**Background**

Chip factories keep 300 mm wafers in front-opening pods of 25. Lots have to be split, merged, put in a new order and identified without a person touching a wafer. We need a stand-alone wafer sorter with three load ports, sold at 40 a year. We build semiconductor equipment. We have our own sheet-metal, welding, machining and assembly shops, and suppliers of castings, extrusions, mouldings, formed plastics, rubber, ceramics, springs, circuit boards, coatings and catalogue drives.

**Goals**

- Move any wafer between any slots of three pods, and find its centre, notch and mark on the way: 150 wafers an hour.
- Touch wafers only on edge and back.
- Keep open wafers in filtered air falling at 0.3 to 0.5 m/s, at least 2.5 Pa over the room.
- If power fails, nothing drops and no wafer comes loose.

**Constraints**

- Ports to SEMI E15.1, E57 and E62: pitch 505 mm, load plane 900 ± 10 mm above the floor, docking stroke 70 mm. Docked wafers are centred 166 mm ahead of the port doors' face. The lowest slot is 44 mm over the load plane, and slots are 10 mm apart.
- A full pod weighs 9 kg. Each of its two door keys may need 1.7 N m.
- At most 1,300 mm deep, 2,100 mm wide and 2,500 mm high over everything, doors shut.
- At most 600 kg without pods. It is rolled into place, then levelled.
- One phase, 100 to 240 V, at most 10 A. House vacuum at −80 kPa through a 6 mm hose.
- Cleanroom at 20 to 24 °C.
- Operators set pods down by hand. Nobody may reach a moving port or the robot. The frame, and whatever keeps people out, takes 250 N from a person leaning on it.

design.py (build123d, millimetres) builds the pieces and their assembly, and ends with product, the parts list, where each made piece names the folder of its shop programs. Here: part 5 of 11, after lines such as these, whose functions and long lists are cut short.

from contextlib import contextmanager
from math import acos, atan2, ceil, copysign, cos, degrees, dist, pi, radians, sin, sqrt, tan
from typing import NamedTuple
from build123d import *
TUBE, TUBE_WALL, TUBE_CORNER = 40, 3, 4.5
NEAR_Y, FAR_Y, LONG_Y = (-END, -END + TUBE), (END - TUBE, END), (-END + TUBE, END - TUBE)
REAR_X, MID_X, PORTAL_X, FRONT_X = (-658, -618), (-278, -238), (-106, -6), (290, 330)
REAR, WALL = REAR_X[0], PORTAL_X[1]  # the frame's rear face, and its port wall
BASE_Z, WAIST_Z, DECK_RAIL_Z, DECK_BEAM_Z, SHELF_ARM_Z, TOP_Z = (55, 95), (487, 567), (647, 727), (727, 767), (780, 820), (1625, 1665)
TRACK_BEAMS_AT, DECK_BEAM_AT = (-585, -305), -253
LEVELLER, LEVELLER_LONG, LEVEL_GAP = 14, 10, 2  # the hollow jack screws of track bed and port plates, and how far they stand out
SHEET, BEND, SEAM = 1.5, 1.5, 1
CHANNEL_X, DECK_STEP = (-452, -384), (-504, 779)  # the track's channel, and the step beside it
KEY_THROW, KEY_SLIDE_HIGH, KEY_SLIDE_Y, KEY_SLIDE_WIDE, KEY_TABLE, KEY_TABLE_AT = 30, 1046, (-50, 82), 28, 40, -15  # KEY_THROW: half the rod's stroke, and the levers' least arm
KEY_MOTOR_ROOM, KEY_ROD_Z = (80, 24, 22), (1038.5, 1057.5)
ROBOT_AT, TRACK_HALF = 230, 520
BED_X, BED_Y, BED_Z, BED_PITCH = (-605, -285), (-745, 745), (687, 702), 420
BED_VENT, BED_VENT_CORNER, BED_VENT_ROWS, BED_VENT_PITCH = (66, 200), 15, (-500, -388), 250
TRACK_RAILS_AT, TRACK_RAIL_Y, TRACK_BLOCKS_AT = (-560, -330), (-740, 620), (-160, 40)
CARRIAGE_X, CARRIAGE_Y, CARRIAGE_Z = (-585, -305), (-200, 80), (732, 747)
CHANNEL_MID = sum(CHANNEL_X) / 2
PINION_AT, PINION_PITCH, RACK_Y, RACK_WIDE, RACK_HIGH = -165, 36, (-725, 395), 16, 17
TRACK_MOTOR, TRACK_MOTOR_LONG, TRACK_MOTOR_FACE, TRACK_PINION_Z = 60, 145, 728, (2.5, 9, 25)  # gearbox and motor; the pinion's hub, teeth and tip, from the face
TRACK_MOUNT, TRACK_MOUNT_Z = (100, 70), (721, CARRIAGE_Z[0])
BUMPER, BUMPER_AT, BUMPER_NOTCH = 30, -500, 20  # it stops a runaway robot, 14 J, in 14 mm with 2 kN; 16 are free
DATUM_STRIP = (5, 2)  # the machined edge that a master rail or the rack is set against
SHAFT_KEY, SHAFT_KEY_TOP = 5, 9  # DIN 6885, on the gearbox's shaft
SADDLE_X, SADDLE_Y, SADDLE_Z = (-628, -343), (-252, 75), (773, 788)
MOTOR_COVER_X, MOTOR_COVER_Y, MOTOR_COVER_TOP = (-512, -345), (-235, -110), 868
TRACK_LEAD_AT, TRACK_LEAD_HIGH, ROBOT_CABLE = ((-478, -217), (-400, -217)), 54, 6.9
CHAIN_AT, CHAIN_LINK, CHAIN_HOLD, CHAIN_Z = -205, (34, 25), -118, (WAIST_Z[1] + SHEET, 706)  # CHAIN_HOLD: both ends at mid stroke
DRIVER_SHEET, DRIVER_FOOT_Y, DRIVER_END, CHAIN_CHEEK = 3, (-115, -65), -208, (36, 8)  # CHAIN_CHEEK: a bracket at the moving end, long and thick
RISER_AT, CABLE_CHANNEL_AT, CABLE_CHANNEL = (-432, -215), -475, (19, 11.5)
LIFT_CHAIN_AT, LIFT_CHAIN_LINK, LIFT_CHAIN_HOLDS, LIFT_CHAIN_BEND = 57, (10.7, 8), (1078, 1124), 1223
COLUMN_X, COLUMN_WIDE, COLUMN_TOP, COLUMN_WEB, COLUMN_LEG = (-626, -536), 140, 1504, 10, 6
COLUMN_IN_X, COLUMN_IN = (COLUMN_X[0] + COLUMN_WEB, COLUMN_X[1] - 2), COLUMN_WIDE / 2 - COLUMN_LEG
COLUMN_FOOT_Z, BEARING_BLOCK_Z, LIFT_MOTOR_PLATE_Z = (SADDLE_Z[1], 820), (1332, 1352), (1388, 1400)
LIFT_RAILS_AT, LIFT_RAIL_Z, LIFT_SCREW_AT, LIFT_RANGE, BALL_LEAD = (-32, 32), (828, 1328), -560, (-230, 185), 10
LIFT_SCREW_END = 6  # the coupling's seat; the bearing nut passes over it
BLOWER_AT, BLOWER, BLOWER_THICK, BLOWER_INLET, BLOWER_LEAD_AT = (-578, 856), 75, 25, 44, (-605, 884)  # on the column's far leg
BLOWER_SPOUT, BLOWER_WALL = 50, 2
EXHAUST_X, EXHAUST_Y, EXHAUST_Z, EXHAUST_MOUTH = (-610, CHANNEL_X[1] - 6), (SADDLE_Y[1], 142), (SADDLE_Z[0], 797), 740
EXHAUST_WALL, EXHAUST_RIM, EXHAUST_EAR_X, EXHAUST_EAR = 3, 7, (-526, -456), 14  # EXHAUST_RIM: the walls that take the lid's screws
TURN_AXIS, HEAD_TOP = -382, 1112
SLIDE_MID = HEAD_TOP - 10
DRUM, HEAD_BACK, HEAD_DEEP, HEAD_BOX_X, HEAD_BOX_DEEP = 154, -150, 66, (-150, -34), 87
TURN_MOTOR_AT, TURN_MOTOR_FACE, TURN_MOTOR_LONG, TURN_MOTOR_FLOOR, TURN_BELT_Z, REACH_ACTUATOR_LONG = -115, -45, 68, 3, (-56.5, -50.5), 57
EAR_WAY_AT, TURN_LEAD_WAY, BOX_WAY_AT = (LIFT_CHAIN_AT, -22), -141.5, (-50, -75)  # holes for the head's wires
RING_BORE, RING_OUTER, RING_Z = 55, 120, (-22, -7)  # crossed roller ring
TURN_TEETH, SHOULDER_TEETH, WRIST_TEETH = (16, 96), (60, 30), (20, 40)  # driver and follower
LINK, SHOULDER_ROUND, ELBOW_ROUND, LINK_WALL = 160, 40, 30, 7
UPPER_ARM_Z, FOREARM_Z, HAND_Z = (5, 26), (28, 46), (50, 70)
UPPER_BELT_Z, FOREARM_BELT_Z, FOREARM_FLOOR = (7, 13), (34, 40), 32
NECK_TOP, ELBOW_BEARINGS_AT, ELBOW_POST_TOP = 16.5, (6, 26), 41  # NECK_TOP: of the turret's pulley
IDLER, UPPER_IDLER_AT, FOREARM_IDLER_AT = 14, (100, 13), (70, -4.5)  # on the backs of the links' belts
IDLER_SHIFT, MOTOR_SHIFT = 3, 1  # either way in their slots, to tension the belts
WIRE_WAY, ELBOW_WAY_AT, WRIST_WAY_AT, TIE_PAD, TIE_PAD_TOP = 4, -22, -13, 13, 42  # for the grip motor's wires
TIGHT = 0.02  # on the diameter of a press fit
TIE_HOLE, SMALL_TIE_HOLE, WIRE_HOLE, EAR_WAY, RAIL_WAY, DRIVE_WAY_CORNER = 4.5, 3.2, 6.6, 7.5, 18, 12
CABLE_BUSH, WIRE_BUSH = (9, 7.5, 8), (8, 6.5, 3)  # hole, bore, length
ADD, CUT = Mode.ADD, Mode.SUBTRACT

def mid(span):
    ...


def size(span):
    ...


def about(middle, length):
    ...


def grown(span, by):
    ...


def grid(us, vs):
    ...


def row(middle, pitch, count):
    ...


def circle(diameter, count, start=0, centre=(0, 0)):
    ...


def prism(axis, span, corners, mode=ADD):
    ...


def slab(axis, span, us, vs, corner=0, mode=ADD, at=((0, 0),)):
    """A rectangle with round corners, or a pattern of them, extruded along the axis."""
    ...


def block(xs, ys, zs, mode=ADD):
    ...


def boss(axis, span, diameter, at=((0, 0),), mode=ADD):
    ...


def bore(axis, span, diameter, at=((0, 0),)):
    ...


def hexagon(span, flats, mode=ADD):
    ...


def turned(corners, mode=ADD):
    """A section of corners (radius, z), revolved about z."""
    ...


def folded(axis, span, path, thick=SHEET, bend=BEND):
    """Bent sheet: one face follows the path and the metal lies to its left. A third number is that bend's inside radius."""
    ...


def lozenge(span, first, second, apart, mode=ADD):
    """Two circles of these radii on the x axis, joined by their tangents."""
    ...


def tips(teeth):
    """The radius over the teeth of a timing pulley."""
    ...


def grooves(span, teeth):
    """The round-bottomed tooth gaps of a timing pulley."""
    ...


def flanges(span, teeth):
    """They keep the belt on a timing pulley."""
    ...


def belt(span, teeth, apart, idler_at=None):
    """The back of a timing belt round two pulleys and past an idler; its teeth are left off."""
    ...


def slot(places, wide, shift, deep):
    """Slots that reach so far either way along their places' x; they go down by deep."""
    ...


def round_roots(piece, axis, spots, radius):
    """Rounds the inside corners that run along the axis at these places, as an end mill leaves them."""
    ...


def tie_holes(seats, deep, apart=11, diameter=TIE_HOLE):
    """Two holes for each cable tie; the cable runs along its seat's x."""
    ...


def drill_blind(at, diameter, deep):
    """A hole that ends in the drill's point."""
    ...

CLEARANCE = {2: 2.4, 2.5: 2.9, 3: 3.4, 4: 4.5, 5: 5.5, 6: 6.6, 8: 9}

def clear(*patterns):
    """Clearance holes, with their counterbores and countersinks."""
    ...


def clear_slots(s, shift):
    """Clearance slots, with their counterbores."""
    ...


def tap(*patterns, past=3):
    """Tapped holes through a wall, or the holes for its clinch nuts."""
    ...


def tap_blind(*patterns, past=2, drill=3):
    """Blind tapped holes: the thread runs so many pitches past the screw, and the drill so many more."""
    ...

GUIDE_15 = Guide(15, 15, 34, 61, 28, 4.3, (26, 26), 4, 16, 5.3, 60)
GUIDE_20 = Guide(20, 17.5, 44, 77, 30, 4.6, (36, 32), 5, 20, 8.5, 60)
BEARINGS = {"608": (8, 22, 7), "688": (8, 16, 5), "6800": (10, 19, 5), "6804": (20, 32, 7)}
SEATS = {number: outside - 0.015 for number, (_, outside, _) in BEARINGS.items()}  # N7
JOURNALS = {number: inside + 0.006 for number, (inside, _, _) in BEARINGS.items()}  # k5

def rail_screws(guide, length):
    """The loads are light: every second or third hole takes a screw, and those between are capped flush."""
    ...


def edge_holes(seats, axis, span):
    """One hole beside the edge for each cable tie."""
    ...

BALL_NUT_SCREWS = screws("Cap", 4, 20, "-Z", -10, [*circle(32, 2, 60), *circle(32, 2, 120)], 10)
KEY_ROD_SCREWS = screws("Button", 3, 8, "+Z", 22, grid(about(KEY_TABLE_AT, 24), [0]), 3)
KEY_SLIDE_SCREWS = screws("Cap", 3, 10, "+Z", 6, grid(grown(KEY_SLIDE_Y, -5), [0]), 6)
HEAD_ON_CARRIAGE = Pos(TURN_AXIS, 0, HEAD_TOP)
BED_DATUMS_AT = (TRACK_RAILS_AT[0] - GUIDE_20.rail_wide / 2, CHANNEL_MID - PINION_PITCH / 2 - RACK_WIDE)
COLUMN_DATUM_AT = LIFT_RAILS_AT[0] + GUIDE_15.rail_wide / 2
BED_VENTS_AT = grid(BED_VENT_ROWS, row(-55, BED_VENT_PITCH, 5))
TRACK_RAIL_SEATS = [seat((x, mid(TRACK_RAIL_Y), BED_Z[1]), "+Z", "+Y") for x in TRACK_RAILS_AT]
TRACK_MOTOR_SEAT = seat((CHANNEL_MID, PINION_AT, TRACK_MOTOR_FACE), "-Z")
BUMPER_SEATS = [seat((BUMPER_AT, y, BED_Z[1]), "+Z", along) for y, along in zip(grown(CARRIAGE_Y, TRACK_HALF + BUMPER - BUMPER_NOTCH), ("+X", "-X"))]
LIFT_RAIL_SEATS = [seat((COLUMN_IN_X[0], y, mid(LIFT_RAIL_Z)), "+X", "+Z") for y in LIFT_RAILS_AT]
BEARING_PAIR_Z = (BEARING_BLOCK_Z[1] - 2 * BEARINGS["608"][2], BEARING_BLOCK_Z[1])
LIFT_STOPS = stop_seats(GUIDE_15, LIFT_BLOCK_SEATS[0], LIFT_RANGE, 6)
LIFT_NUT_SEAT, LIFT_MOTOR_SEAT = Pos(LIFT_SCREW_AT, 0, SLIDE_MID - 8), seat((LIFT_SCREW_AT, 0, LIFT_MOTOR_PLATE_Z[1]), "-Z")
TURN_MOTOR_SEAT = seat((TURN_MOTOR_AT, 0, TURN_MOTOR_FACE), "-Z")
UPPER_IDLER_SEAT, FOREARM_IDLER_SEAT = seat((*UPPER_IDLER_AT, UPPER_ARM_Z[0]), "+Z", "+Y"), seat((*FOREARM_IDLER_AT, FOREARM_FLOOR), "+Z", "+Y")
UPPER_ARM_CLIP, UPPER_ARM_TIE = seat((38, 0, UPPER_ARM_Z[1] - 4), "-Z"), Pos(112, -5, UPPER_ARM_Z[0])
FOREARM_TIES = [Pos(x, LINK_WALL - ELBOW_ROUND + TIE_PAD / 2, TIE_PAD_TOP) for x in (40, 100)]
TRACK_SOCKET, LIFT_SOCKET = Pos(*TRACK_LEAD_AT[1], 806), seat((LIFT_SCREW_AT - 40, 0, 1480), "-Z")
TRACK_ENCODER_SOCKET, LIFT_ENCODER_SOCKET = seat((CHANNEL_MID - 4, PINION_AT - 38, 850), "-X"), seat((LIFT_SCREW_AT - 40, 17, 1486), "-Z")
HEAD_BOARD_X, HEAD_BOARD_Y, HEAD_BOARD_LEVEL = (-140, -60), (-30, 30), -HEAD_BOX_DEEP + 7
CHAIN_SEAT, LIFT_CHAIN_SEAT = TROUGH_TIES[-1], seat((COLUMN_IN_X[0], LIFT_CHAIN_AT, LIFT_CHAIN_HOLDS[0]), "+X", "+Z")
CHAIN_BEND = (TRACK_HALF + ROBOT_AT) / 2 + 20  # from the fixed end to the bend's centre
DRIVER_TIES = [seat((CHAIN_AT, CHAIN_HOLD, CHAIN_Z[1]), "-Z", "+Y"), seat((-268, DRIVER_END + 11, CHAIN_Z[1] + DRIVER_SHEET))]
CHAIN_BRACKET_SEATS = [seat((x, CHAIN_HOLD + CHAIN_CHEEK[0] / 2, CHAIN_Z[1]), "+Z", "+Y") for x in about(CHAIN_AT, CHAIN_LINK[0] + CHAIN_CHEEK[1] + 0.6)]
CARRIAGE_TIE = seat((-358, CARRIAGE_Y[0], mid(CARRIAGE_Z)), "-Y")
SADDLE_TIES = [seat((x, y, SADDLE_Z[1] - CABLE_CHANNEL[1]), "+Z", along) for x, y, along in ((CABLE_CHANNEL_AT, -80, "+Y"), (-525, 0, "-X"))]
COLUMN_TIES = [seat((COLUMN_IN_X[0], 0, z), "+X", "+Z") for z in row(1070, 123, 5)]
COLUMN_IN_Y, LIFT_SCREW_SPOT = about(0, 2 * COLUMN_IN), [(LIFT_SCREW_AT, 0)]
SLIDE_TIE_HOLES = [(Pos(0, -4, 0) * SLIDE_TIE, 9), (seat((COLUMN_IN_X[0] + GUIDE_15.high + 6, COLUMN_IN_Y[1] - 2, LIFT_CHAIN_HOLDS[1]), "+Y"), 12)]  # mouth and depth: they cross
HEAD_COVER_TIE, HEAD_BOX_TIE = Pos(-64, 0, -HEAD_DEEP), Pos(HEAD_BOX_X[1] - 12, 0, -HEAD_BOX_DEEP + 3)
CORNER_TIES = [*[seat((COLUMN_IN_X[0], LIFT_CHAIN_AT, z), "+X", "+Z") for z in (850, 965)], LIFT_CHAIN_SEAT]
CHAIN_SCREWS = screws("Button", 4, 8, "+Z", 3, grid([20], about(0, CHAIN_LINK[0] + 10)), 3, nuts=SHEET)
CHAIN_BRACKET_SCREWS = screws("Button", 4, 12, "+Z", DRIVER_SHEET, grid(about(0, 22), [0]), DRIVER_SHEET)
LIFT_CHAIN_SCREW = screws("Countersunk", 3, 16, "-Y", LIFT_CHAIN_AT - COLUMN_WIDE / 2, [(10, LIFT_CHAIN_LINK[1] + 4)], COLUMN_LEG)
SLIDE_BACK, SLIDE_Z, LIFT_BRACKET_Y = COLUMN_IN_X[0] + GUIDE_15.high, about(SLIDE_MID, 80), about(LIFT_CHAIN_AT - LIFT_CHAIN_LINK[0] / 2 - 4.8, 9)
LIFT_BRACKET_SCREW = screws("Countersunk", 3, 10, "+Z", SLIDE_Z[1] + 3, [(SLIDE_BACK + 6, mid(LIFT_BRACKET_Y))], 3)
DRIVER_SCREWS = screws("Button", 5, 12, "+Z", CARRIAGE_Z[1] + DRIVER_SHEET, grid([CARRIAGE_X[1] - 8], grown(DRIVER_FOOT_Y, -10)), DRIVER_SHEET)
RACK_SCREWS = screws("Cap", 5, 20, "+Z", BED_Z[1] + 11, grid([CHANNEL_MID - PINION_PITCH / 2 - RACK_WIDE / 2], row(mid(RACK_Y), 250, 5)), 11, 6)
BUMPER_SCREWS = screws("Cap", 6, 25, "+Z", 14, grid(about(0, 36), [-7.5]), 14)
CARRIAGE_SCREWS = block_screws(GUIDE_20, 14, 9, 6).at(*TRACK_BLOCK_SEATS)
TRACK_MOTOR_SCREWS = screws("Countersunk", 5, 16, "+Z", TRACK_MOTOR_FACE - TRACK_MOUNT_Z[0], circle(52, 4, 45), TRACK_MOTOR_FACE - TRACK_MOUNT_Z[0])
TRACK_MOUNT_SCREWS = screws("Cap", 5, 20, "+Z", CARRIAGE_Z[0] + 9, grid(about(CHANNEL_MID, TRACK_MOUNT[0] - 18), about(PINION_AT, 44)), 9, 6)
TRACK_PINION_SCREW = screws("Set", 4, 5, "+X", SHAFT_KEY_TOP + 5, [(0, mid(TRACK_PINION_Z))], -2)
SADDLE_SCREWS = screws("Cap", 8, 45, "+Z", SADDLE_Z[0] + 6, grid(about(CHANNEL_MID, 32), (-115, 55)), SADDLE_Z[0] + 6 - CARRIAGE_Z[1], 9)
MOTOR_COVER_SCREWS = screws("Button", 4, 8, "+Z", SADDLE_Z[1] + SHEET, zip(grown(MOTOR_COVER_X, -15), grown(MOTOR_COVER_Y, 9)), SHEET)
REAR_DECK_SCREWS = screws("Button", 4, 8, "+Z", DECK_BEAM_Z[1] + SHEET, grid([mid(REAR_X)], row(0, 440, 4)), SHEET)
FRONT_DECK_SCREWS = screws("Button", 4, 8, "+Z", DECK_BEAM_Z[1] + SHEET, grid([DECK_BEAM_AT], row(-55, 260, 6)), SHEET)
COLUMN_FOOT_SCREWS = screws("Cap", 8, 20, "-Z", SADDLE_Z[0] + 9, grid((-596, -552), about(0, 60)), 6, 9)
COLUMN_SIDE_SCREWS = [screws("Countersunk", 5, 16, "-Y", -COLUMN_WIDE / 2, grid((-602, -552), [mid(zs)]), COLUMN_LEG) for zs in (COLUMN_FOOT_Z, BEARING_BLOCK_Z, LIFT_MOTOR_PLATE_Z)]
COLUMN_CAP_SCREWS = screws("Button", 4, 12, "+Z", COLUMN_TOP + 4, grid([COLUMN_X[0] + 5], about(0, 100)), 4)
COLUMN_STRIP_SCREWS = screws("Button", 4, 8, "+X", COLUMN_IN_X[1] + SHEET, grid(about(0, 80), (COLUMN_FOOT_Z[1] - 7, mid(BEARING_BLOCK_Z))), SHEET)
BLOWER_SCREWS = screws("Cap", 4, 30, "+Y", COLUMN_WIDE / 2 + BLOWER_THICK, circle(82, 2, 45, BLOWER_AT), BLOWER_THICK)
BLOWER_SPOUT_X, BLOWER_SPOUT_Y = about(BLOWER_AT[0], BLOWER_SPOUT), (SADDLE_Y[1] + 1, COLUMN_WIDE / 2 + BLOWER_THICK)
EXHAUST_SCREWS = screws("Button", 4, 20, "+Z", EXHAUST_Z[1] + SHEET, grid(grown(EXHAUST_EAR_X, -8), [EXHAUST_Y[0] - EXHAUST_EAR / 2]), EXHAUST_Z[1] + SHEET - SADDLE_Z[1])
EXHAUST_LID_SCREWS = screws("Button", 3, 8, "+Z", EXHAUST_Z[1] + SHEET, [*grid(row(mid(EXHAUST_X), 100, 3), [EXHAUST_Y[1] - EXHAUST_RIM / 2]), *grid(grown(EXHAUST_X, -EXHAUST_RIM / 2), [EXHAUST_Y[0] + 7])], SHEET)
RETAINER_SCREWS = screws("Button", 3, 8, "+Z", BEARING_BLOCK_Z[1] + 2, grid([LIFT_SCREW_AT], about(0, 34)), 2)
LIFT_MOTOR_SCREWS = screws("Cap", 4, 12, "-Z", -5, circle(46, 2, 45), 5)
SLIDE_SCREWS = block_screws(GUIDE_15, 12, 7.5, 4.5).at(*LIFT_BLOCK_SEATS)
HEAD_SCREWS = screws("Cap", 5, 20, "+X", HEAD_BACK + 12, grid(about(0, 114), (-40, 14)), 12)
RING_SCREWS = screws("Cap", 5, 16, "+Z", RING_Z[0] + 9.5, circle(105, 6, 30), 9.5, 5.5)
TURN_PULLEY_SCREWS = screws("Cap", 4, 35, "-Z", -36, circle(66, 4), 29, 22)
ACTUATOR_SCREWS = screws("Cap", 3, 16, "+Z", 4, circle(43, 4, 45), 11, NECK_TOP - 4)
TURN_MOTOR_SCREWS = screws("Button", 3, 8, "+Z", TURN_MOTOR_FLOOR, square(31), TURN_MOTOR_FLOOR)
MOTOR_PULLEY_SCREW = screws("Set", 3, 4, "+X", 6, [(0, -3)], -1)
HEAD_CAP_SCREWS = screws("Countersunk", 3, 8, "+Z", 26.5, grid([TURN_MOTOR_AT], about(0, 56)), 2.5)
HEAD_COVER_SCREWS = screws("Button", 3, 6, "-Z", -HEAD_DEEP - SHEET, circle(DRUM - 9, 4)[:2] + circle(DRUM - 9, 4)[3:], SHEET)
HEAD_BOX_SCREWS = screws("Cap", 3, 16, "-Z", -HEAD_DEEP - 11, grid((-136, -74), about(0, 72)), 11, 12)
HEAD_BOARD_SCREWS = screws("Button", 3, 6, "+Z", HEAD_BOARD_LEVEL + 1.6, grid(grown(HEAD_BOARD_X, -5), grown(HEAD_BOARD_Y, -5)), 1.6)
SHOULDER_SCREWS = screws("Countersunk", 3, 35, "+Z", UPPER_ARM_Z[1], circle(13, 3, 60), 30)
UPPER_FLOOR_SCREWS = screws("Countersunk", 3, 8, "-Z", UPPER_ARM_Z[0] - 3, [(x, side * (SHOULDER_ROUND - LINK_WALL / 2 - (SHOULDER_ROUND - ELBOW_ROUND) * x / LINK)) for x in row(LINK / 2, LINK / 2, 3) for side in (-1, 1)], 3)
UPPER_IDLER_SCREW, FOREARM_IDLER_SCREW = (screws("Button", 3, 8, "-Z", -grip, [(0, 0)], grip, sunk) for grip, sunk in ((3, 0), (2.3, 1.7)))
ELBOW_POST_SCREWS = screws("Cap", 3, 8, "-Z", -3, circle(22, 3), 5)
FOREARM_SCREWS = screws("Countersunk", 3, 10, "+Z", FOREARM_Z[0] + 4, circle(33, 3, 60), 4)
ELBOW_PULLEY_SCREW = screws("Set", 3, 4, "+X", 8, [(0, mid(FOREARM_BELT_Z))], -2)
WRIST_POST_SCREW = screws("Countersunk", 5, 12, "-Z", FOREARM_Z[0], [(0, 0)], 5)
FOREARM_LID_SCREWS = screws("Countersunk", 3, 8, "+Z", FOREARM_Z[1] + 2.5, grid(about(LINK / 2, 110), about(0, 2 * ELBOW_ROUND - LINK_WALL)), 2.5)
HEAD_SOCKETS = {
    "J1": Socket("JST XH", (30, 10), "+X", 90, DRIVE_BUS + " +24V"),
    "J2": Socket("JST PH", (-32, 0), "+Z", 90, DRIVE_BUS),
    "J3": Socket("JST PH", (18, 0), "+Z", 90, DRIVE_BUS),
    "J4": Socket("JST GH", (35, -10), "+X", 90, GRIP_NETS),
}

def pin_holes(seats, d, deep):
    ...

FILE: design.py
def make_key_slide_case():
    """Base and way, with the gearmotor's room alongside; the table runs from wall to wall."""
    way, walls, (long, wide, high) = about(KEY_TABLE_AT + KEY_THROW, KEY_TABLE + 2 * KEY_THROW), grown(KEY_SLIDE_Y, -10), KEY_MOTOR_ROOM
    with BuildPart() as piece:
        slab("Z", (0, 6), KEY_SLIDE_Y, about(0, KEY_SLIDE_WIDE), 2)
        block(walls, about(0, KEY_SLIDE_WIDE), (6, 18))
        block((walls[0], walls[0] + long), (-KEY_SLIDE_WIDE / 2 - wide, -KEY_SLIDE_WIDE / 2), (0, high))
        block(way, about(0, KEY_SLIDE_WIDE + 1), (8, high), CUT)
        prism("X", way, [(-5, 8), (5, 8), (7, 12), (-7, 12)])
        clear(KEY_SLIDE_SCREWS)
    return piece.part


def make_key_slide_table():
    with BuildPart() as piece:
        slab("X", about(KEY_TABLE_AT, KEY_TABLE), about(0, KEY_SLIDE_WIDE), (8.1, 19), 1)
        prism("X", about(KEY_TABLE_AT, KEY_TABLE), [(-5.05, 8), (5.05, 8), (7.1, 12.1), (-7.1, 12.1)], CUT)
        tap(KEY_ROD_SCREWS, past=1)
    return piece.part

# ================================================================ track
def make_track_bed():
    with BuildPart() as piece:
        slab("Z", BED_Z, BED_X, BED_Y)
        slab("Y", BED_Y, (-DATUM_STRIP[0], 0), (0, DATUM_STRIP[1]), at=grid(BED_DATUMS_AT, [BED_Z[1]]))
        slab("Z", BED_Z, about(0, BED_VENT[0]), about(0, BED_VENT[1]), BED_VENT_CORNER, CUT, BED_VENTS_AT)  # the downflow passes here
        bore("Z", BED_Z, LEVELLER, grid(TRACK_BEAMS_AT, row(0, BED_PITCH, 4)))  # M14x1
        tap(rail_screws(GUIDE_20, size(TRACK_RAIL_Y)).at(*TRACK_RAIL_SEATS), RACK_SCREWS, BUMPER_SCREWS.at(*BUMPER_SEATS), past=8)
    return piece.part


def make_leveller():
    """A hollow jack screw: it is turned until it stands on the frame at the right height, and the bolt through it locks it. z = 0 is the bolt's seat."""
    with BuildPart() as piece:
        boss("Z", (-LEVELLER_LONG, 0), LEVELLER)
        bore("Z", (-LEVELLER_LONG, 0), CLEARANCE[6])
        block(about(0, LEVELLER), about(0, 1.6), (-2, 0), CUT)
    return piece.part


def make_rack():
    line = CHANNEL_MID - PINION_PITCH / 2
    with BuildPart() as piece:
        block((line - RACK_WIDE, line - 0.1), RACK_Y, (BED_Z[1], BED_Z[1] + RACK_HIGH))
        clear(RACK_SCREWS)
    return piece.part


def make_track_pinion():
    with BuildPart() as piece:
        boss("Z", TRACK_PINION_Z[:2], 30)
        boss("Z", TRACK_PINION_Z[1:], PINION_PITCH)
        bore("Z", TRACK_PINION_Z[::2], 14)
        block((0, SHAFT_KEY_TOP + 0.3), about(0, SHAFT_KEY), TRACK_PINION_Z[::2], CUT)
        tap(TRACK_PINION_SCREW, past=1)
    return piece.part


def make_bumper_block():
    high = mid(CARRIAGE_Z) - BED_Z[1]
    with BuildPart() as piece:
        prism("Y", (-15, 0), [(-26, 0), (26, 0), (26, 14), (9, 14, 3.5), (9, high + 11, 4), (-9, high + 11, 4), (-9, 14, 3.5), (-26, 14)])
        bore("Y", (-15, 0), 6, [(0, high)])  # M6
        clear(BUMPER_SCREWS)
    return piece.part


def make_bumper():
    with BuildPart() as piece:
        turned([(0, -12), (3, -12), (3, 0), (12.5, 0), (11, BUMPER, 2), (0, BUMPER)])
    return piece.part


def make_carriage_plate():
    with BuildPart() as piece:
        slab("Z", CARRIAGE_Z, CARRIAGE_X, CARRIAGE_Y, 6)
        slab("Z", CARRIAGE_Z, about(BUMPER_AT, 40), about(0, 2 * BUMPER_NOTCH), 8, CUT, grid([0], CARRIAGE_Y))
        slab("Z", CARRIAGE_Z, (-530, -462), (-120, 0), 12, CUT)
        slab("Z", CARRIAGE_Z, about(CHANNEL_MID, TRACK_MOTOR + 2), (CARRIAGE_Y[0] - 10, PINION_AT + TRACK_MOTOR / 2 + 1), 7.5, CUT)
        edge_holes([CARRIAGE_TIE], "Z", CARRIAGE_Z)
        tap(DRIVER_SCREWS, SADDLE_SCREWS, past=6)
        clear(CARRIAGE_SCREWS, TRACK_MOUNT_SCREWS)
    return piece.part


def make_track_motor_mount():
    """It hangs the gearbox under the carriage plate, so that the elbow passes over the motor. The play of its screws sets the pinion's mesh."""
    with BuildPart() as piece:
        slab("Z", TRACK_MOUNT_Z, about(CHANNEL_MID, TRACK_MOUNT[0]), about(PINION_AT, TRACK_MOUNT[1]), 5)
        block(about(CHANNEL_MID, TRACK_MOTOR + 2), about(PINION_AT, TRACK_MOUNT[1]), (TRACK_MOTOR_FACE, TRACK_MOUNT_Z[1]), CUT)
        bore("Z", TRACK_MOUNT_Z, 40, [(CHANNEL_MID, PINION_AT)])
        clear(TRACK_MOTOR_SCREWS.at(TRACK_MOTOR_SEAT))
        tap(TRACK_MOUNT_SCREWS)
    return piece.part


def make_chain_driver():
    """It reaches under the deck's beam to the chain; the cables come up through its slot."""
    under, edge, level = CARRIAGE_Z[1], CARRIAGE_X[1], (CHAIN_Z[1], CHAIN_Z[1] + DRIVER_SHEET)
    tip = CHAIN_AT + 29
    with BuildPart() as piece:
        folded("Y", DRIVER_FOOT_Y, [(edge - 16, under), (edge + 8, under), (edge + 8, level[0]), (tip, level[0])], DRIVER_SHEET, DRIVER_SHEET)
        prism("Z", level, [(edge + 25, DRIVER_FOOT_Y[0]), (edge + 25, DRIVER_END, 4), (tip, DRIVER_END, 4), (tip, DRIVER_FOOT_Y[0])])
        slab("Z", level, about(CHAIN_AT, 24), (CHAIN_HOLD - 72, CHAIN_HOLD - 8), 6, CUT)
        tie_holes(DRIVER_TIES, DRIVER_SHEET)
        clear(DRIVER_SCREWS, CHAIN_BRACKET_SCREWS.at(*CHAIN_BRACKET_SEATS))
    return piece.part


def energy_chain(link, high, bend, moving_end, wall):
    """Cables are pressed in between the lips of its outer side. The links are one body."""
    (wide, thick), start, pitch = link, 6, 1.25 * link[1]

    def band(outer, inner):
        radius = high / 2 - 0.01
        return [(start, outer), (bend + high / 2 - outer, outer, radius - outer), (bend + high / 2 - outer, high - outer, radius - outer), (moving_end + start, high - outer),
                (moving_end + start, high - inner), (bend + high / 2 - inner, high - inner, radius - inner), (bend + high / 2 - inner, inner, radius - inner), (start, inner)]

    with BuildPart() as piece:
        prism("Y", about(0, wide), band(0, thick))
        prism("Y", about(0, wide - 2 * wall), band(wall / 2, thick - wall / 2), CUT)
        prism("Y", about(0, 0.55 * wide), band(0, thick / 2), CUT)
        gaps = [(end + start + pitch * k, z) for end, z in ((0, thick / 2), (moving_end, high - thick / 2)) for k in range(1, int((bend - end) / pitch))]
        slab("Y", about(0, wide - 2 * wall), about(0, pitch / 2), about(0, thick), mode=CUT, at=gaps)
    return piece.part


def make_track_chain():
    with BuildPart() as piece:
        add(energy_chain(CHAIN_LINK, size(CHAIN_Z), CHAIN_BEND, ROBOT_AT, 4))
        slab("Z", (0, 3), about(20, 20), about(0, 12), 2, at=grid([0], about(0, CHAIN_LINK[0] + 8)))
        clear(CHAIN_SCREWS)
    return piece.part


def make_chain_bracket():
    """One on each side takes the chain's last link along with the driver. The pivot that snaps into the link is left off."""
    with BuildPart() as piece:
        slab("Y", about(0, CHAIN_CHEEK[1]), about(0, CHAIN_CHEEK[0]), (-CHAIN_LINK[1], 0), 3)
        tap(CHAIN_BRACKET_SCREWS, past=1)
    return piece.part


def make_lift_chain():
    (wide, thick), (fixed, moving) = LIFT_CHAIN_LINK, LIFT_CHAIN_HOLDS
    with BuildPart() as piece:
        add(energy_chain(LIFT_CHAIN_LINK, GUIDE_15.high, LIFT_CHAIN_BEND - fixed, moving - fixed, 1.8))
        block(about(10, 8), (LIFT_CHAIN_AT - COLUMN_IN, wide / 2), (thick, thick + 8))
        tap(LIFT_CHAIN_SCREW, past=4)
    return piece.part


def make_lift_chain_bracket():
    """It takes the chain's last link along with the slide. The pivot that snaps into the link is left off."""
    back, top, link = SLIDE_BACK, SLIDE_Z[1], LIFT_CHAIN_LINK[1]
    with BuildPart() as piece:
        prism("Y", LIFT_BRACKET_Y, [(back + 11, top), (back + 11, top + 3), (back - link, top + 3, 2), (back - link, top - 9, 2), (back, top - 9), (back, top)])
        clear(LIFT_BRACKET_SCREW)
    return piece.part


def make_neck():
    """It rises through the deck's channel; the saddle's screws clamp it to the carriage plate."""
    level = (CARRIAGE_Z[1], SADDLE_Z[0])
    with BuildPart() as piece:
        slab("Z", level, grown(CHANNEL_X, -6), (-128, 68), 6)
        slab("Z", level, about(CHANNEL_MID, 32), about(-30, 70), 10, CUT)
        clear(SADDLE_SCREWS)
    return piece.part


def make_saddle():
    """The cables rise under the motor cover, and reach the column in a channel."""
    (rear, front), (near, far), (wide, deep) = SADDLE_X, SADDLE_Y, CABLE_CHANNEL
    inner, outer = about(CABLE_CHANNEL_AT, wide)
    with BuildPart() as piece:
        prism("Z", SADDLE_Z, [(rear, far, 5), (rear, -far, 5), (MOTOR_COVER_X[0] - 2, -150, 20), (MOTOR_COVER_X[0] - 2, near, 5), (front, near, 5), (front, far, 20)])
        slab("Z", SADDLE_Z, about(CHANNEL_MID, 64), about(PINION_AT, 64), 5, CUT)
        slab("Z", SADDLE_Z, (RISER_AT[0] - 30, CHANNEL_MID + 32), (RISER_AT[1] - 14, PINION_AT - 20), 10, CUT)
        prism("Z", (SADDLE_Z[1] - deep, SADDLE_Z[1]), [(inner, -190, 7.5), (outer, -190, 7.5), (outer, wide / 2, 50), (-616, wide / 2, 7.5), (-616, -wide / 2, 7.5), (inner, -wide / 2, 50 - wide)], CUT)
        tie_holes(SADDLE_TIES, size(SADDLE_Z) - deep, 10)
        clear(SADDLE_SCREWS, COLUMN_FOOT_SCREWS)
        tap_blind(MOTOR_COVER_SCREWS)
        tap(EXHAUST_SCREWS, past=6)
    return piece.part


def make_motor_cover():
    """The sealed end of the motor stands through its top, in the downflow."""
    (rear, front), (near, far), low, top, relief = MOTOR_COVER_X, MOTOR_COVER_Y, SADDLE_Z[1], MOTOR_COVER_TOP, SHEET + BEND
    with BuildPart() as piece:
        folded("X", grown(MOTOR_COVER_X, -relief), [(far + 16, low + SHEET), (far, low + SHEET), (far, top), (near, top), (near, low + SHEET), (near - 16, low + SHEET)])
        folded("Y", grown(MOTOR_COVER_Y, -relief), [(front, low + 1), (front, top), (rear, top), (rear, low + 1)])
        bore("Z", (top - SHEET, top), 12, TRACK_LEAD_AT)
        slab("Z", (top - SHEET, top), about(CHANNEL_MID, TRACK_MOTOR + 3), about(PINION_AT, TRACK_MOTOR + 3), 6, CUT)
        clear(MOTOR_COVER_SCREWS)
    return piece.part


def make_rear_deck():
    level = DECK_BEAM_Z[1]
    with BuildPart() as piece:
        folded("Y", grown(LONG_Y, -1), [(REAR + 1, level), (CHANNEL_X[0] - SHEET, level), (CHANNEL_X[0] - SHEET, level - 14)])
        slab("Z", (level, level + SHEET), (REAR, REAR + 22), about(0, TUBE + 4), mode=CUT)
        clear(REAR_DECK_SCREWS)
    return piece.part


def make_front_deck():
    level, edge = DECK_BEAM_Z[1], PORTAL_X[0] - 6
    with BuildPart() as piece:
        folded("Y", grown(LONG_Y, -1), [(CHANNEL_X[1] + SHEET, level - 14), (CHANNEL_X[1] + SHEET, level), (edge, level), (edge, level - 14)])
        slab("Z", (level, level + SHEET), (-195, edge - 12), about(0, 12), 5, CUT, grid([0], row(0, 24, 60)))
        clear(FRONT_DECK_SCREWS)
    return piece.part


# ================================================================ lift column


def make_column():
    level = (SADDLE_Z[1], COLUMN_TOP)
    with BuildPart() as piece:
        slab("Z", level, COLUMN_X, about(0, COLUMN_WIDE))
        slab("Z", level, (COLUMN_IN_X[0], COLUMN_X[1]), COLUMN_IN_Y, mode=CUT)
        slab("Z", LIFT_RAIL_Z, (0, DATUM_STRIP[1]), (0, DATUM_STRIP[0]), at=[(COLUMN_IN_X[0], COLUMN_DATUM_AT)])
        clear(*COLUMN_SIDE_SCREWS, *[s.far() for s in COLUMN_SIDE_SCREWS])
        tap(rail_screws(GUIDE_15, size(LIFT_RAIL_Z)).at(*LIFT_RAIL_SEATS), past=6)
        tap_blind(COLUMN_CAP_SCREWS)
        pin_holes(LIFT_STOPS, 6 - TIGHT, 10)
        tie_holes(COLUMN_TIES + CORNER_TIES, COLUMN_WEB, 8)
        clear(LIFT_CHAIN_SCREW.at(LIFT_CHAIN_SEAT))
        for diameter, spot in ((BLOWER_INLET, BLOWER_AT), (WIRE_HOLE, BLOWER_LEAD_AT)):
            bore("Y", (COLUMN_IN, COLUMN_WIDE / 2), diameter, [spot])
        tap(BLOWER_SCREWS)
    return piece.part


def column_bulkhead(level, sides, notch=18):
    """The lift motor's cable passes the notch in its back."""
    with BuildPart() as piece:
        slab("Z", level, COLUMN_IN_X, COLUMN_IN_Y, 2)
        slab("Z", level, about(COLUMN_IN_X[0], 2 * notch), about(0, 20), 7.5, CUT)
        tap_blind(sides, sides.far())
    return piece.part


def make_column_foot():
    top = COLUMN_FOOT_Z[1]
    with BuildPart() as piece:
        add(column_bulkhead(COLUMN_FOOT_Z, COLUMN_SIDE_SCREWS[0], 40))
        bore("Z", (top - 7, top), SEATS["608"], LIFT_SCREW_SPOT)
        bore("Z", COLUMN_FOOT_Z, 17, LIFT_SCREW_SPOT)
        tap_blind(COLUMN_FOOT_SCREWS, COLUMN_STRIP_SCREWS)
    return piece.part


def make_bearing_block():
    """The lift screw hangs in its pair of bearings."""
    with BuildPart() as piece:
        add(column_bulkhead(BEARING_BLOCK_Z, COLUMN_SIDE_SCREWS[1]))
        bore("Z", BEARING_BLOCK_Z, 17, LIFT_SCREW_SPOT)
        bore("Z", BEARING_PAIR_Z, SEATS["608"], LIFT_SCREW_SPOT)
        tap_blind(COLUMN_STRIP_SCREWS, RETAINER_SCREWS)
    return piece.part


def make_bearing_retainer():
    level = (BEARING_BLOCK_Z[1], BEARING_BLOCK_Z[1] + 2)
    with BuildPart() as piece:
        slab("Z", level, about(LIFT_SCREW_AT, 28), about(0, 46), 8)
        bore("Z", level, 18, LIFT_SCREW_SPOT)
        clear(RETAINER_SCREWS)
    return piece.part


def make_lift_motor_plate():
    with BuildPart() as piece:
        add(column_bulkhead(LIFT_MOTOR_PLATE_Z, COLUMN_SIDE_SCREWS[2]))
        bore("Z", LIFT_MOTOR_PLATE_Z, 30, LIFT_SCREW_SPOT)
        tap(LIFT_MOTOR_SCREWS.at(LIFT_MOTOR_SEAT), past=6)
    return piece.part


def make_column_cap():
    with BuildPart() as piece:
        slab("Z", (COLUMN_TOP, COLUMN_TOP + 4), grown(COLUMN_X, 2), about(0, COLUMN_WIDE), 2)
        clear(COLUMN_CAP_SCREWS)
    return piece.part


def make_column_strip():
    """It closes the column but for two slots, through which the slide's ears reach."""
    with BuildPart() as piece:
        slab("X", (COLUMN_IN_X[1], COLUMN_IN_X[1] + SHEET), about(0, 100), (SADDLE_Z[1] + 1, COLUMN_TOP - 1), 2)
        clear(COLUMN_STRIP_SCREWS)
    return piece.part


def make_column_blower():
    """It draws 17 m3/h in at the column's slots, at 0.24 m/s and three times what the slide displaces, and blows them into the exhaust duct."""
    (x, z), ys = BLOWER_AT, (COLUMN_WIDE / 2, COLUMN_WIDE / 2 + BLOWER_THICK)
    with BuildPart() as piece:
        slab("Y", ys, about(x, BLOWER), about(z, BLOWER), 10)
        slab("Z", (EXHAUST_Z[1], z - BLOWER / 2), BLOWER_SPOUT_X, BLOWER_SPOUT_Y, 2)
        slab("Z", (EXHAUST_Z[1], z), grown(BLOWER_SPOUT_X, -BLOWER_WALL), grown(BLOWER_SPOUT_Y, -BLOWER_WALL), 1, CUT)
        bore("Y", (ys[0], ys[1] - BLOWER_WALL), BLOWER_INLET, [BLOWER_AT])  # its wheel is left out
        clear(BLOWER_SCREWS)
    return piece.part


def exhaust_plan(level):
    (rear, front), (near, far), (left, right) = EXHAUST_X, EXHAUST_Y, EXHAUST_EAR_X
    prism("Z", level, [(rear, near, 2), (left, near, 7), (left, near - EXHAUST_EAR, 4), (right, near - EXHAUST_EAR, 4), (right, near, 7), (front, near, 2), (front, far, 4), (rear, far, 4)])


def make_exhaust_duct():
    """It leads the column's air along the saddle's edge and down through the track's channel. Its mouth lies 28 under the deck:
    the air leaves at 2.3 m/s, and the downflow takes it on through the bed and the floor."""
    (low, top), (near, far), spout = EXHAUST_Z, EXHAUST_Y, (2 * CHANNEL_MID - EXHAUST_X[1], EXHAUST_X[1])
    with BuildPart() as piece:
        exhaust_plan((EXHAUST_MOUTH, top))
        block(EXHAUST_X, (near - EXHAUST_EAR, near), (EXHAUST_MOUTH, SADDLE_Z[1]), CUT)
        block((EXHAUST_X[0], spout[0]), EXHAUST_Y, (EXHAUST_MOUTH, low), CUT)
        block(spout, (near, CARRIAGE_Y[1] + 2), (EXHAUST_MOUTH, low), CUT)
        slab("Z", (low + EXHAUST_WALL, top), grown(EXHAUST_X, -EXHAUST_RIM), (near + EXHAUST_WALL, far - EXHAUST_RIM), 6.5, CUT)
        slab("Z", (EXHAUST_MOUTH, top), grown(spout, -EXHAUST_RIM), (CARRIAGE_Y[1] + 2 + EXHAUST_WALL, far - EXHAUST_RIM), 6.5, CUT)
        clear(EXHAUST_SCREWS)
        tap_blind(EXHAUST_LID_SCREWS)
    return piece.part


def make_exhaust_lid():
    """The blower's spout stands in its notch."""
    level = (EXHAUST_Z[1], EXHAUST_Z[1] + SHEET)
    with BuildPart() as piece:
        exhaust_plan(level)
        slab("Z", level, grown(BLOWER_SPOUT_X, 0.2), (EXHAUST_Y[0] - 5, BLOWER_SPOUT_Y[1] + 0.2), 2, CUT)
        clear(EXHAUST_SCREWS, EXHAUST_LID_SCREWS)
    return piece.part


def make_lift_screw():
    with BuildPart() as piece:
        boss("Z", (COLUMN_FOOT_Z[1] + 0.5, BEARING_PAIR_Z[0]), 12)
        boss("Z", (COLUMN_FOOT_Z[1] - 8, BEARING_BLOCK_Z[1] - 0.5), JOURNALS["608"])
        boss("Z", (BEARING_PAIR_Z[0], BEARING_BLOCK_Z[1] + 9), 8)  # M8x1
        boss("Z", (BEARING_PAIR_Z[0], BEARING_BLOCK_Z[1] + 21), LIFT_SCREW_END)
    return piece.part


def make_bearing_nut():
    with BuildPart() as piece:
        boss("Z", (0, 1.5), 12)
        hexagon((1.5, 6.5), 13)
        bore("Z", (0, 6.5), 8)
    return piece.part


def make_coupling():
    with BuildPart() as piece:
        turned([(LIFT_SCREW_END / 2, 0), (10, 0), (10, 8), (8.5, 8), (8.5, 17), (10, 17), (10, 25), (4, 25), (4, 12), (LIFT_SCREW_END / 2, 12)])
    return piece.part


def make_lift_motor_case():
    x, _, z = (LIFT_MOTOR_SEAT.inverse() * LIFT_SOCKET).position
    with BuildPart() as piece:
        slab("Z", (z - 16, z), (x - 8, 0), about(0, 16), 4)  # angled sockets: power, encoder
        x, y, z = (LIFT_MOTOR_SEAT.inverse() * LIFT_ENCODER_SOCKET).position
        slab("Z", (z - 10, z), about(x, 12), (y - 6, 0), 3)
        slab("Z", (-100, 0), about(0, 40), about(0, 40), 2)
        bore("Z", (-100, -5), 11, circle(49, 2, 45))
        boss("Z", (0, 2.5), 29.95)
        bore("Z", (-20, 2.5), 8.1)
        clear(LIFT_MOTOR_SCREWS)
    return piece.part


def make_lift_slide():
    back, ears, level = SLIDE_BACK, TURN_AXIS + HEAD_BACK, SLIDE_Z
    with BuildPart() as piece:
        block((back, ears), grown(COLUMN_IN_Y, -2), level)
        block((back + 12, ears), about(0, 104), level, CUT)
        block((back + 12, COLUMN_IN_X[1] - 3), about(0, 46), about(SLIDE_MID, 16))
        bore("Z", level, 24, LIFT_SCREW_SPOT)
        bore("X", (back, ears), EAR_WAY, [(EAR_WAY_AT[0], HEAD_TOP + EAR_WAY_AT[1])])
        for at, deep in SLIDE_TIE_HOLES:
            drill_blind(at, TIE_HOLE, deep)
        clear(SLIDE_SCREWS)
        tap(BALL_NUT_SCREWS.at(LIFT_NUT_SEAT), past=6)
        tap_blind(HEAD_SCREWS.at(HEAD_ON_CARRIAGE), LIFT_BRACKET_SCREW)
    return piece.part


# ================================================================ head
def head_plan(level):
    boss("Z", level, DRUM)
    slab("Z", level, (HEAD_BACK, 0), about(0, 80))


def make_head_housing():
    ears, ceiling = HEAD_BACK + 12, TURN_MOTOR_FACE - TURN_MOTOR_FLOOR
    with BuildPart() as piece:
        head_plan((-HEAD_DEEP, 0))
        slab("Z", (-HEAD_DEEP, 0), (HEAD_BACK, ears), about(0, 128))
        round_roots(piece, "Z", grid((ears, -sqrt((DRUM / 2) ** 2 - 40 ** 2)), about(0, 80)), 10)
        half = [(HEAD_BACK, 64, 0), (ears, 64, 0), (ears, 33, 10), (-86, 33, 0)]
        prism("Z", (0, 24), [(x, -y, corner) for x, y, corner in half] + half[::-1])
        bore("Z", (RING_Z[0], 0), RING_OUTER)
        bore("Z", (-HEAD_DEEP, 0), 96)
        bore("Z", (-HEAD_DEEP, -30), DRUM - 18)
        slab("Z", (-HEAD_DEEP, ceiling), (HEAD_BACK + 4, 0), about(0, 64), 7.5, CUT)
        slab("Z", (TURN_MOTOR_FACE, 24), (HEAD_BACK + 4, TURN_MOTOR_AT + 24.5), about(0, 47), 9.5, CUT)
        bore("Z", (ceiling, TURN_MOTOR_FACE), WIRE_HOLE, [(TURN_LEAD_WAY, 0)])
        bore("X", (HEAD_BACK, ears), EAR_WAY, [EAR_WAY_AT])
        slot([TURN_MOTOR_SEAT], 22, MOTOR_SHIFT, -TURN_MOTOR_SCREWS.grip)
        clear_slots(TURN_MOTOR_SCREWS.at(TURN_MOTOR_SEAT), MOTOR_SHIFT)
        clear(HEAD_SCREWS)
        tap(RING_SCREWS)
        tap_blind(HEAD_CAP_SCREWS, HEAD_COVER_SCREWS, HEAD_BOX_SCREWS)
    return piece.part


def make_head_cap():
    with BuildPart() as piece:
        slab("Z", (24, 26.5), (HEAD_BACK, -86), about(0, 66), 2)
        clear(HEAD_CAP_SCREWS)
    return piece.part


def make_head_cover():
    level = (-HEAD_DEEP - SHEET, -HEAD_DEEP)
    with BuildPart() as piece:
        head_plan(level)
        bore("Z", level, 14, [(0, 0), *[(mid(HEAD_BOARD_X) + HEAD_SOCKETS[ref].at[0], 0) for ref in ("J2", "J3")]])  # cable ways
        tie_holes([HEAD_COVER_TIE], SHEET, 9)
        clear(HEAD_COVER_SCREWS, HEAD_BOX_SCREWS)
    return piece.part


def make_head_box():
    floor, top = -HEAD_BOX_DEEP + 3, -HEAD_DEEP - SHEET
    with BuildPart() as piece:
        slab("Z", (-HEAD_BOX_DEEP, top), HEAD_BOX_X, about(0, 80), 4)
        slab("Z", (HEAD_BOARD_LEVEL, top), grown(HEAD_BOX_X, -4), about(0, 64), 4, CUT)
        slab("Z", (floor, top), grown(HEAD_BOX_X, -4), about(0, 42), 4, CUT)
        slab("Z", (floor, top), grown(HEAD_BOARD_X, -9), about(0, 64), 4, CUT)
        bore("X", (HEAD_BOX_X[1] - 4, HEAD_BOX_X[1]), 10, [(0, top - 10)])
        bore("Y", (20, 40), CABLE_BUSH[0], [BOX_WAY_AT])
        tie_holes([HEAD_BOX_TIE], 3, 9)
        clear(HEAD_BOX_SCREWS)
        tap(HEAD_BOARD_SCREWS)
    return piece.part


def make_head_board():
    with BuildPart() as piece:
        slab("Z", (0, 1.6), about(0, size(HEAD_BOARD_X)), HEAD_BOARD_Y, 3)
        bore("Z", (0, 1.6), 3.2, grid(about(0, size(HEAD_BOARD_X) - 10), grown(HEAD_BOARD_Y, -5)))
    return piece.part


def make_slewing_outer_ring():
    with BuildPart() as piece:
        turned([(42.1, RING_Z[0]), (RING_OUTER / 2, RING_Z[0]), (RING_OUTER / 2, RING_Z[1]), (42.1, RING_Z[1])])
        clear(RING_SCREWS)
    return piece.part


def make_slewing_inner_ring():
    with BuildPart() as piece:
        turned([(RING_BORE / 2, RING_Z[0]), (42.05, RING_Z[0]), (42.05, RING_Z[1]), (RING_BORE / 2, RING_Z[1])])
        clear(TURN_PULLEY_SCREWS)
    return piece.part


def make_turret():
    """It carries the reach actuator below; its toothed neck is the fixed pulley of the upper arm, and its cone leads the slack belt on."""
    under, neck, housing = RING_Z[1], tips(SHOULDER_TEETH[0]), SEATS["6804"] / 2
    with BuildPart() as piece:
        turned([(13, under), (25, under), (25, under - 3), (RING_BORE / 2 - 0.01, under - 3), (RING_BORE / 2 - 0.01, under), (39, under), (39, -5), (RING_OUTER / 2 - 1, -5), (RING_OUTER / 2 - 1, 0),
                (neck, 0), (neck, NECK_TOP - 3), (neck - 2, NECK_TOP), (housing, NECK_TOP), (housing, 8), (13, 8)])
        grooves((UPPER_BELT_Z[0] - 0.5, NECK_TOP), SHOULDER_TEETH[0])
        clear(ACTUATOR_SCREWS)
        tap(TURN_PULLEY_SCREWS, past=1)
    return piece.part


def make_turn_pulley():
    (low, high), top, rim = grown(TURN_BELT_Z, 1), RING_Z[0], tips(TURN_TEETH[1])
    with BuildPart() as piece:
        turned([(26, low), (rim, low), (rim, high), (39, high), (39, top), (RING_BORE / 2 - 0.01, top), (RING_BORE / 2 - 0.01, top + 3), (26, top + 3)])
        grooves((low, high), TURN_TEETH[1])
        clear(TURN_PULLEY_SCREWS)
    return piece.part

def make_turn_pinion():
    """z = 0 is where its hub ends and its teeth begin."""
    with BuildPart() as piece:
        boss("Z", (-6, 0), 14)
        boss("Z", (0, 8), 2 * tips(TURN_TEETH[0]))
        grooves((0, 8), TURN_TEETH[0])
        flanges((0, 8), TURN_TEETH[0])
        bore("Z", (-6, 9), 5)
        tap(MOTOR_PULLEY_SCREW, past=1)
    return piece.part


def timing_belt(level, teeth, apart, idler_at=None):
    with BuildPart() as piece:
        belt(level, teeth, apart, idler_at)
    return piece.part


def make_reach_actuator_case():
    face = RING_Z[1]
    with BuildPart() as piece:
        turned([(3, face - REACH_ACTUATOR_LONG), (24.98, face - REACH_ACTUATOR_LONG), (24.98, face), (12.05, face), (12.05, face - 8), (3, face - 8)])
        tap(ACTUATOR_SCREWS, past=1)
    return piece.part


def make_reach_actuator_output():
    face = RING_Z[1]
    with BuildPart() as piece:
        turned([(3, face - 7.95), (12, face - 7.95), (12, face + 3), (3, face + 3)])
        tap(SHOULDER_SCREWS, past=1)
    return piece.part


def make_shoulder_shaft():
    top, journal = UPPER_ARM_Z[1] - 4, JOURNALS["6804"] / 2
    with BuildPart() as piece:
        turned([(3, RING_Z[1] + 3), (11.5, RING_Z[1] + 3), (11.5, 8), (journal, 8), (journal, 15), (9.99, 16), (9.99, top + 0.5), (9.5, top + 1), (3, top + 1)])
        block((0, 10), about(0, 5), (top - 5, top + 1), CUT)  # the hand's wires leave here
        clear(SHOULDER_SCREWS)
    return piece.part


# ================================================================ links
def make_upper_arm():
    low, top = UPPER_ARM_Z
    with BuildPart() as piece:
        lozenge(UPPER_ARM_Z, SHOULDER_ROUND, ELBOW_ROUND, LINK)
        chamfer(piece.edges().group_by(Axis.Z)[-1], 1.5)
        lozenge((low, top - 4), SHOULDER_ROUND - LINK_WALL, ELBOW_ROUND - LINK_WALL, LINK, CUT)
        bore("Z", (low, top - 3), 20)
        bore("Z", UPPER_ARM_Z, 42, [(LINK, 0)])
        clear(SHOULDER_SCREWS)
        tap_blind(UPPER_FLOOR_SCREWS)
    return piece.part


def make_upper_arm_floor():
    level = (UPPER_ARM_Z[0] - 3, UPPER_ARM_Z[0])
    with BuildPart() as piece:
        lozenge(level, SHOULDER_ROUND + 1, ELBOW_ROUND + 1, LINK)
        bore("Z", level, 60)
        bore("Z", level, 13, [(LINK, 0)])
        bore("Z", level, WIRE_BUSH[0], [(LINK + ELBOW_WAY_AT, 0)])
        tie_holes([UPPER_ARM_TIE], size(level), 7, SMALL_TIE_HOLE)
        clear_slots(UPPER_IDLER_SCREW.at(UPPER_IDLER_SEAT), IDLER_SHIFT)
        clear(UPPER_FLOOR_SCREWS)
        tap(ELBOW_POST_SCREWS.at(Pos(LINK, 0, 0)))
    return piece.part


def make_idler_stud():
    with BuildPart() as piece:
        turned([(0, 0), (5, 0), (5, 1), (2.95, 1), (2.95, 9), (0, 9)])
        tap(FOREARM_IDLER_SCREW, past=1)
    return piece.part


def make_idler_roller():
    """Its flanges keep the belt on the pulleys."""
    r = IDLER / 2
    with BuildPart() as piece:
        turned([(3, 1.1), (r + 1.5, 1.1), (r + 1.5, 1.6), (r, 1.8), (r, 8.2), (r + 1.5, 8.4), (r + 1.5, 8.9), (3, 8.9)])
    return piece.part


def make_elbow_post():
    """The hand's wires come in by the slot in its flange and rise through its bore."""
    journal, top = JOURNALS["6800"] / 2, ELBOW_POST_TOP
    with BuildPart() as piece:
        turned([(2.5, -3), (15, -3), (15, 2), (6.49, 2), (6.49, 5), (6.2, 5), (6.2, 6), (journal, 6), (journal, 31), (4.99, 31.2), (4.99, top - 0.5), (4.5, top), (3, top), (2.5, top - 0.5)])
        block((4, 6), about(0, 8), (34, top), CUT)
        slab("Z", (-3, 2), (-16, 0), about(0, WIRE_WAY), mode=CUT)
        clear(ELBOW_POST_SCREWS)
    return piece.part


def make_elbow_hub():
    """The forearm's pulley; it runs on the elbow post in two bearings."""
    rim, under, housing = tips(SHOULDER_TEETH[1]), FOREARM_Z[0], SEATS["6800"] / 2
    with BuildPart() as piece:
        turned([(housing, 6), (rim, 6), (rim, 22), (20, 22), (20, under), (11.99, under), (11.99, 31), (housing, 31), (housing, 26), (8, 26), (8, 11), (housing, 11)])
        grooves((6, 14), SHOULDER_TEETH[1])
        tap(FOREARM_SCREWS, past=0.5)
    return piece.part


def make_bearing_spacer():
    """Between the elbow's inner rings, so that they are pressed on without load on the balls."""
    level = (ELBOW_BEARINGS_AT[0] + BEARINGS["6800"][2], ELBOW_BEARINGS_AT[1])
    with BuildPart() as piece:
        boss("Z", level, 12)
        bore("Z", level, 10.1)
    return piece.part


def make_post_liner():
    """The wires leave the elbow post over its rounded mouth. They lie loose, and twist by 2,600 degrees a metre each way of the 4,900 that they bear."""
    with BuildPart() as piece:
        turned([(2, -6), (2.5 + TIGHT, -6), (2.5 + TIGHT, 0), (4, 0), (4, 1.2, 0.5), (2, 1.2, 1.2)])
    return piece.part


def make_elbow_pulley():
    """Fast on the elbow post: the fixed pulley of the forearm."""
    rim = tips(WRIST_TEETH[0])
    with BuildPart() as piece:
        turned([(5, 31), (6.3, 31), (6.3, 33), (rim, 33), (rim, 41), (5, 41)])
        grooves((33, 41), WRIST_TEETH[0])
        tap(ELBOW_PULLEY_SCREW, past=1)
    return piece.part


def make_forearm():
    """The hand's wires are tied to two pads, above the belt."""
    (low, top), inside, pads = FOREARM_Z, ELBOW_ROUND - LINK_WALL, [at.position.X for at in FOREARM_TIES]
    with BuildPart() as piece:
        lozenge(FOREARM_Z, ELBOW_ROUND, ELBOW_ROUND, LINK)
        lozenge((FOREARM_FLOOR, top), inside, inside, LINK, CUT)
        slab("Z", (low, TIE_PAD_TOP), about(0, TIE_PAD), (-ELBOW_ROUND + 1, TIE_PAD - inside), 3, at=grid(pads, [0]))
        round_roots(piece, "Z", [(side, -inside) for x in pads for side in about(x, TIE_PAD)], 7.5)
        boss("Z", (low, FOREARM_FLOOR + 1), 12.6, [(LINK, 0)])
        bore("Z", FOREARM_Z, 24)
        tie_holes(FOREARM_TIES, TIE_PAD_TOP - low, 7, SMALL_TIE_HOLE)
        clear_slots(FOREARM_IDLER_SCREW.at(FOREARM_IDLER_SEAT), IDLER_SHIFT)
        clear(FOREARM_SCREWS, WRIST_POST_SCREW.at(Pos(LINK, 0, 0)))
        tap_blind(FOREARM_LID_SCREWS)
    return piece.part


def make_forearm_lid():
    level = (FOREARM_Z[1], FOREARM_Z[1] + 2.5)
    with BuildPart() as piece:
        lozenge(level, ELBOW_ROUND + 1, ELBOW_ROUND + 1, LINK)
        bore("Z", level, 34, [(LINK, 0)])
        clear(FOREARM_LID_SCREWS)
    return piece.part


def make_wrist_post():
    journal = JOURNALS["6800"] / 2
    with BuildPart() as piece:
        turned([(0, 33), (4.5, 33), (journal, 33.5), (journal, 48), (6.3, 48), (6.3, 49.5), (0, 49.5)])
        tap_blind(WRIST_POST_SCREW)
    return piece.part
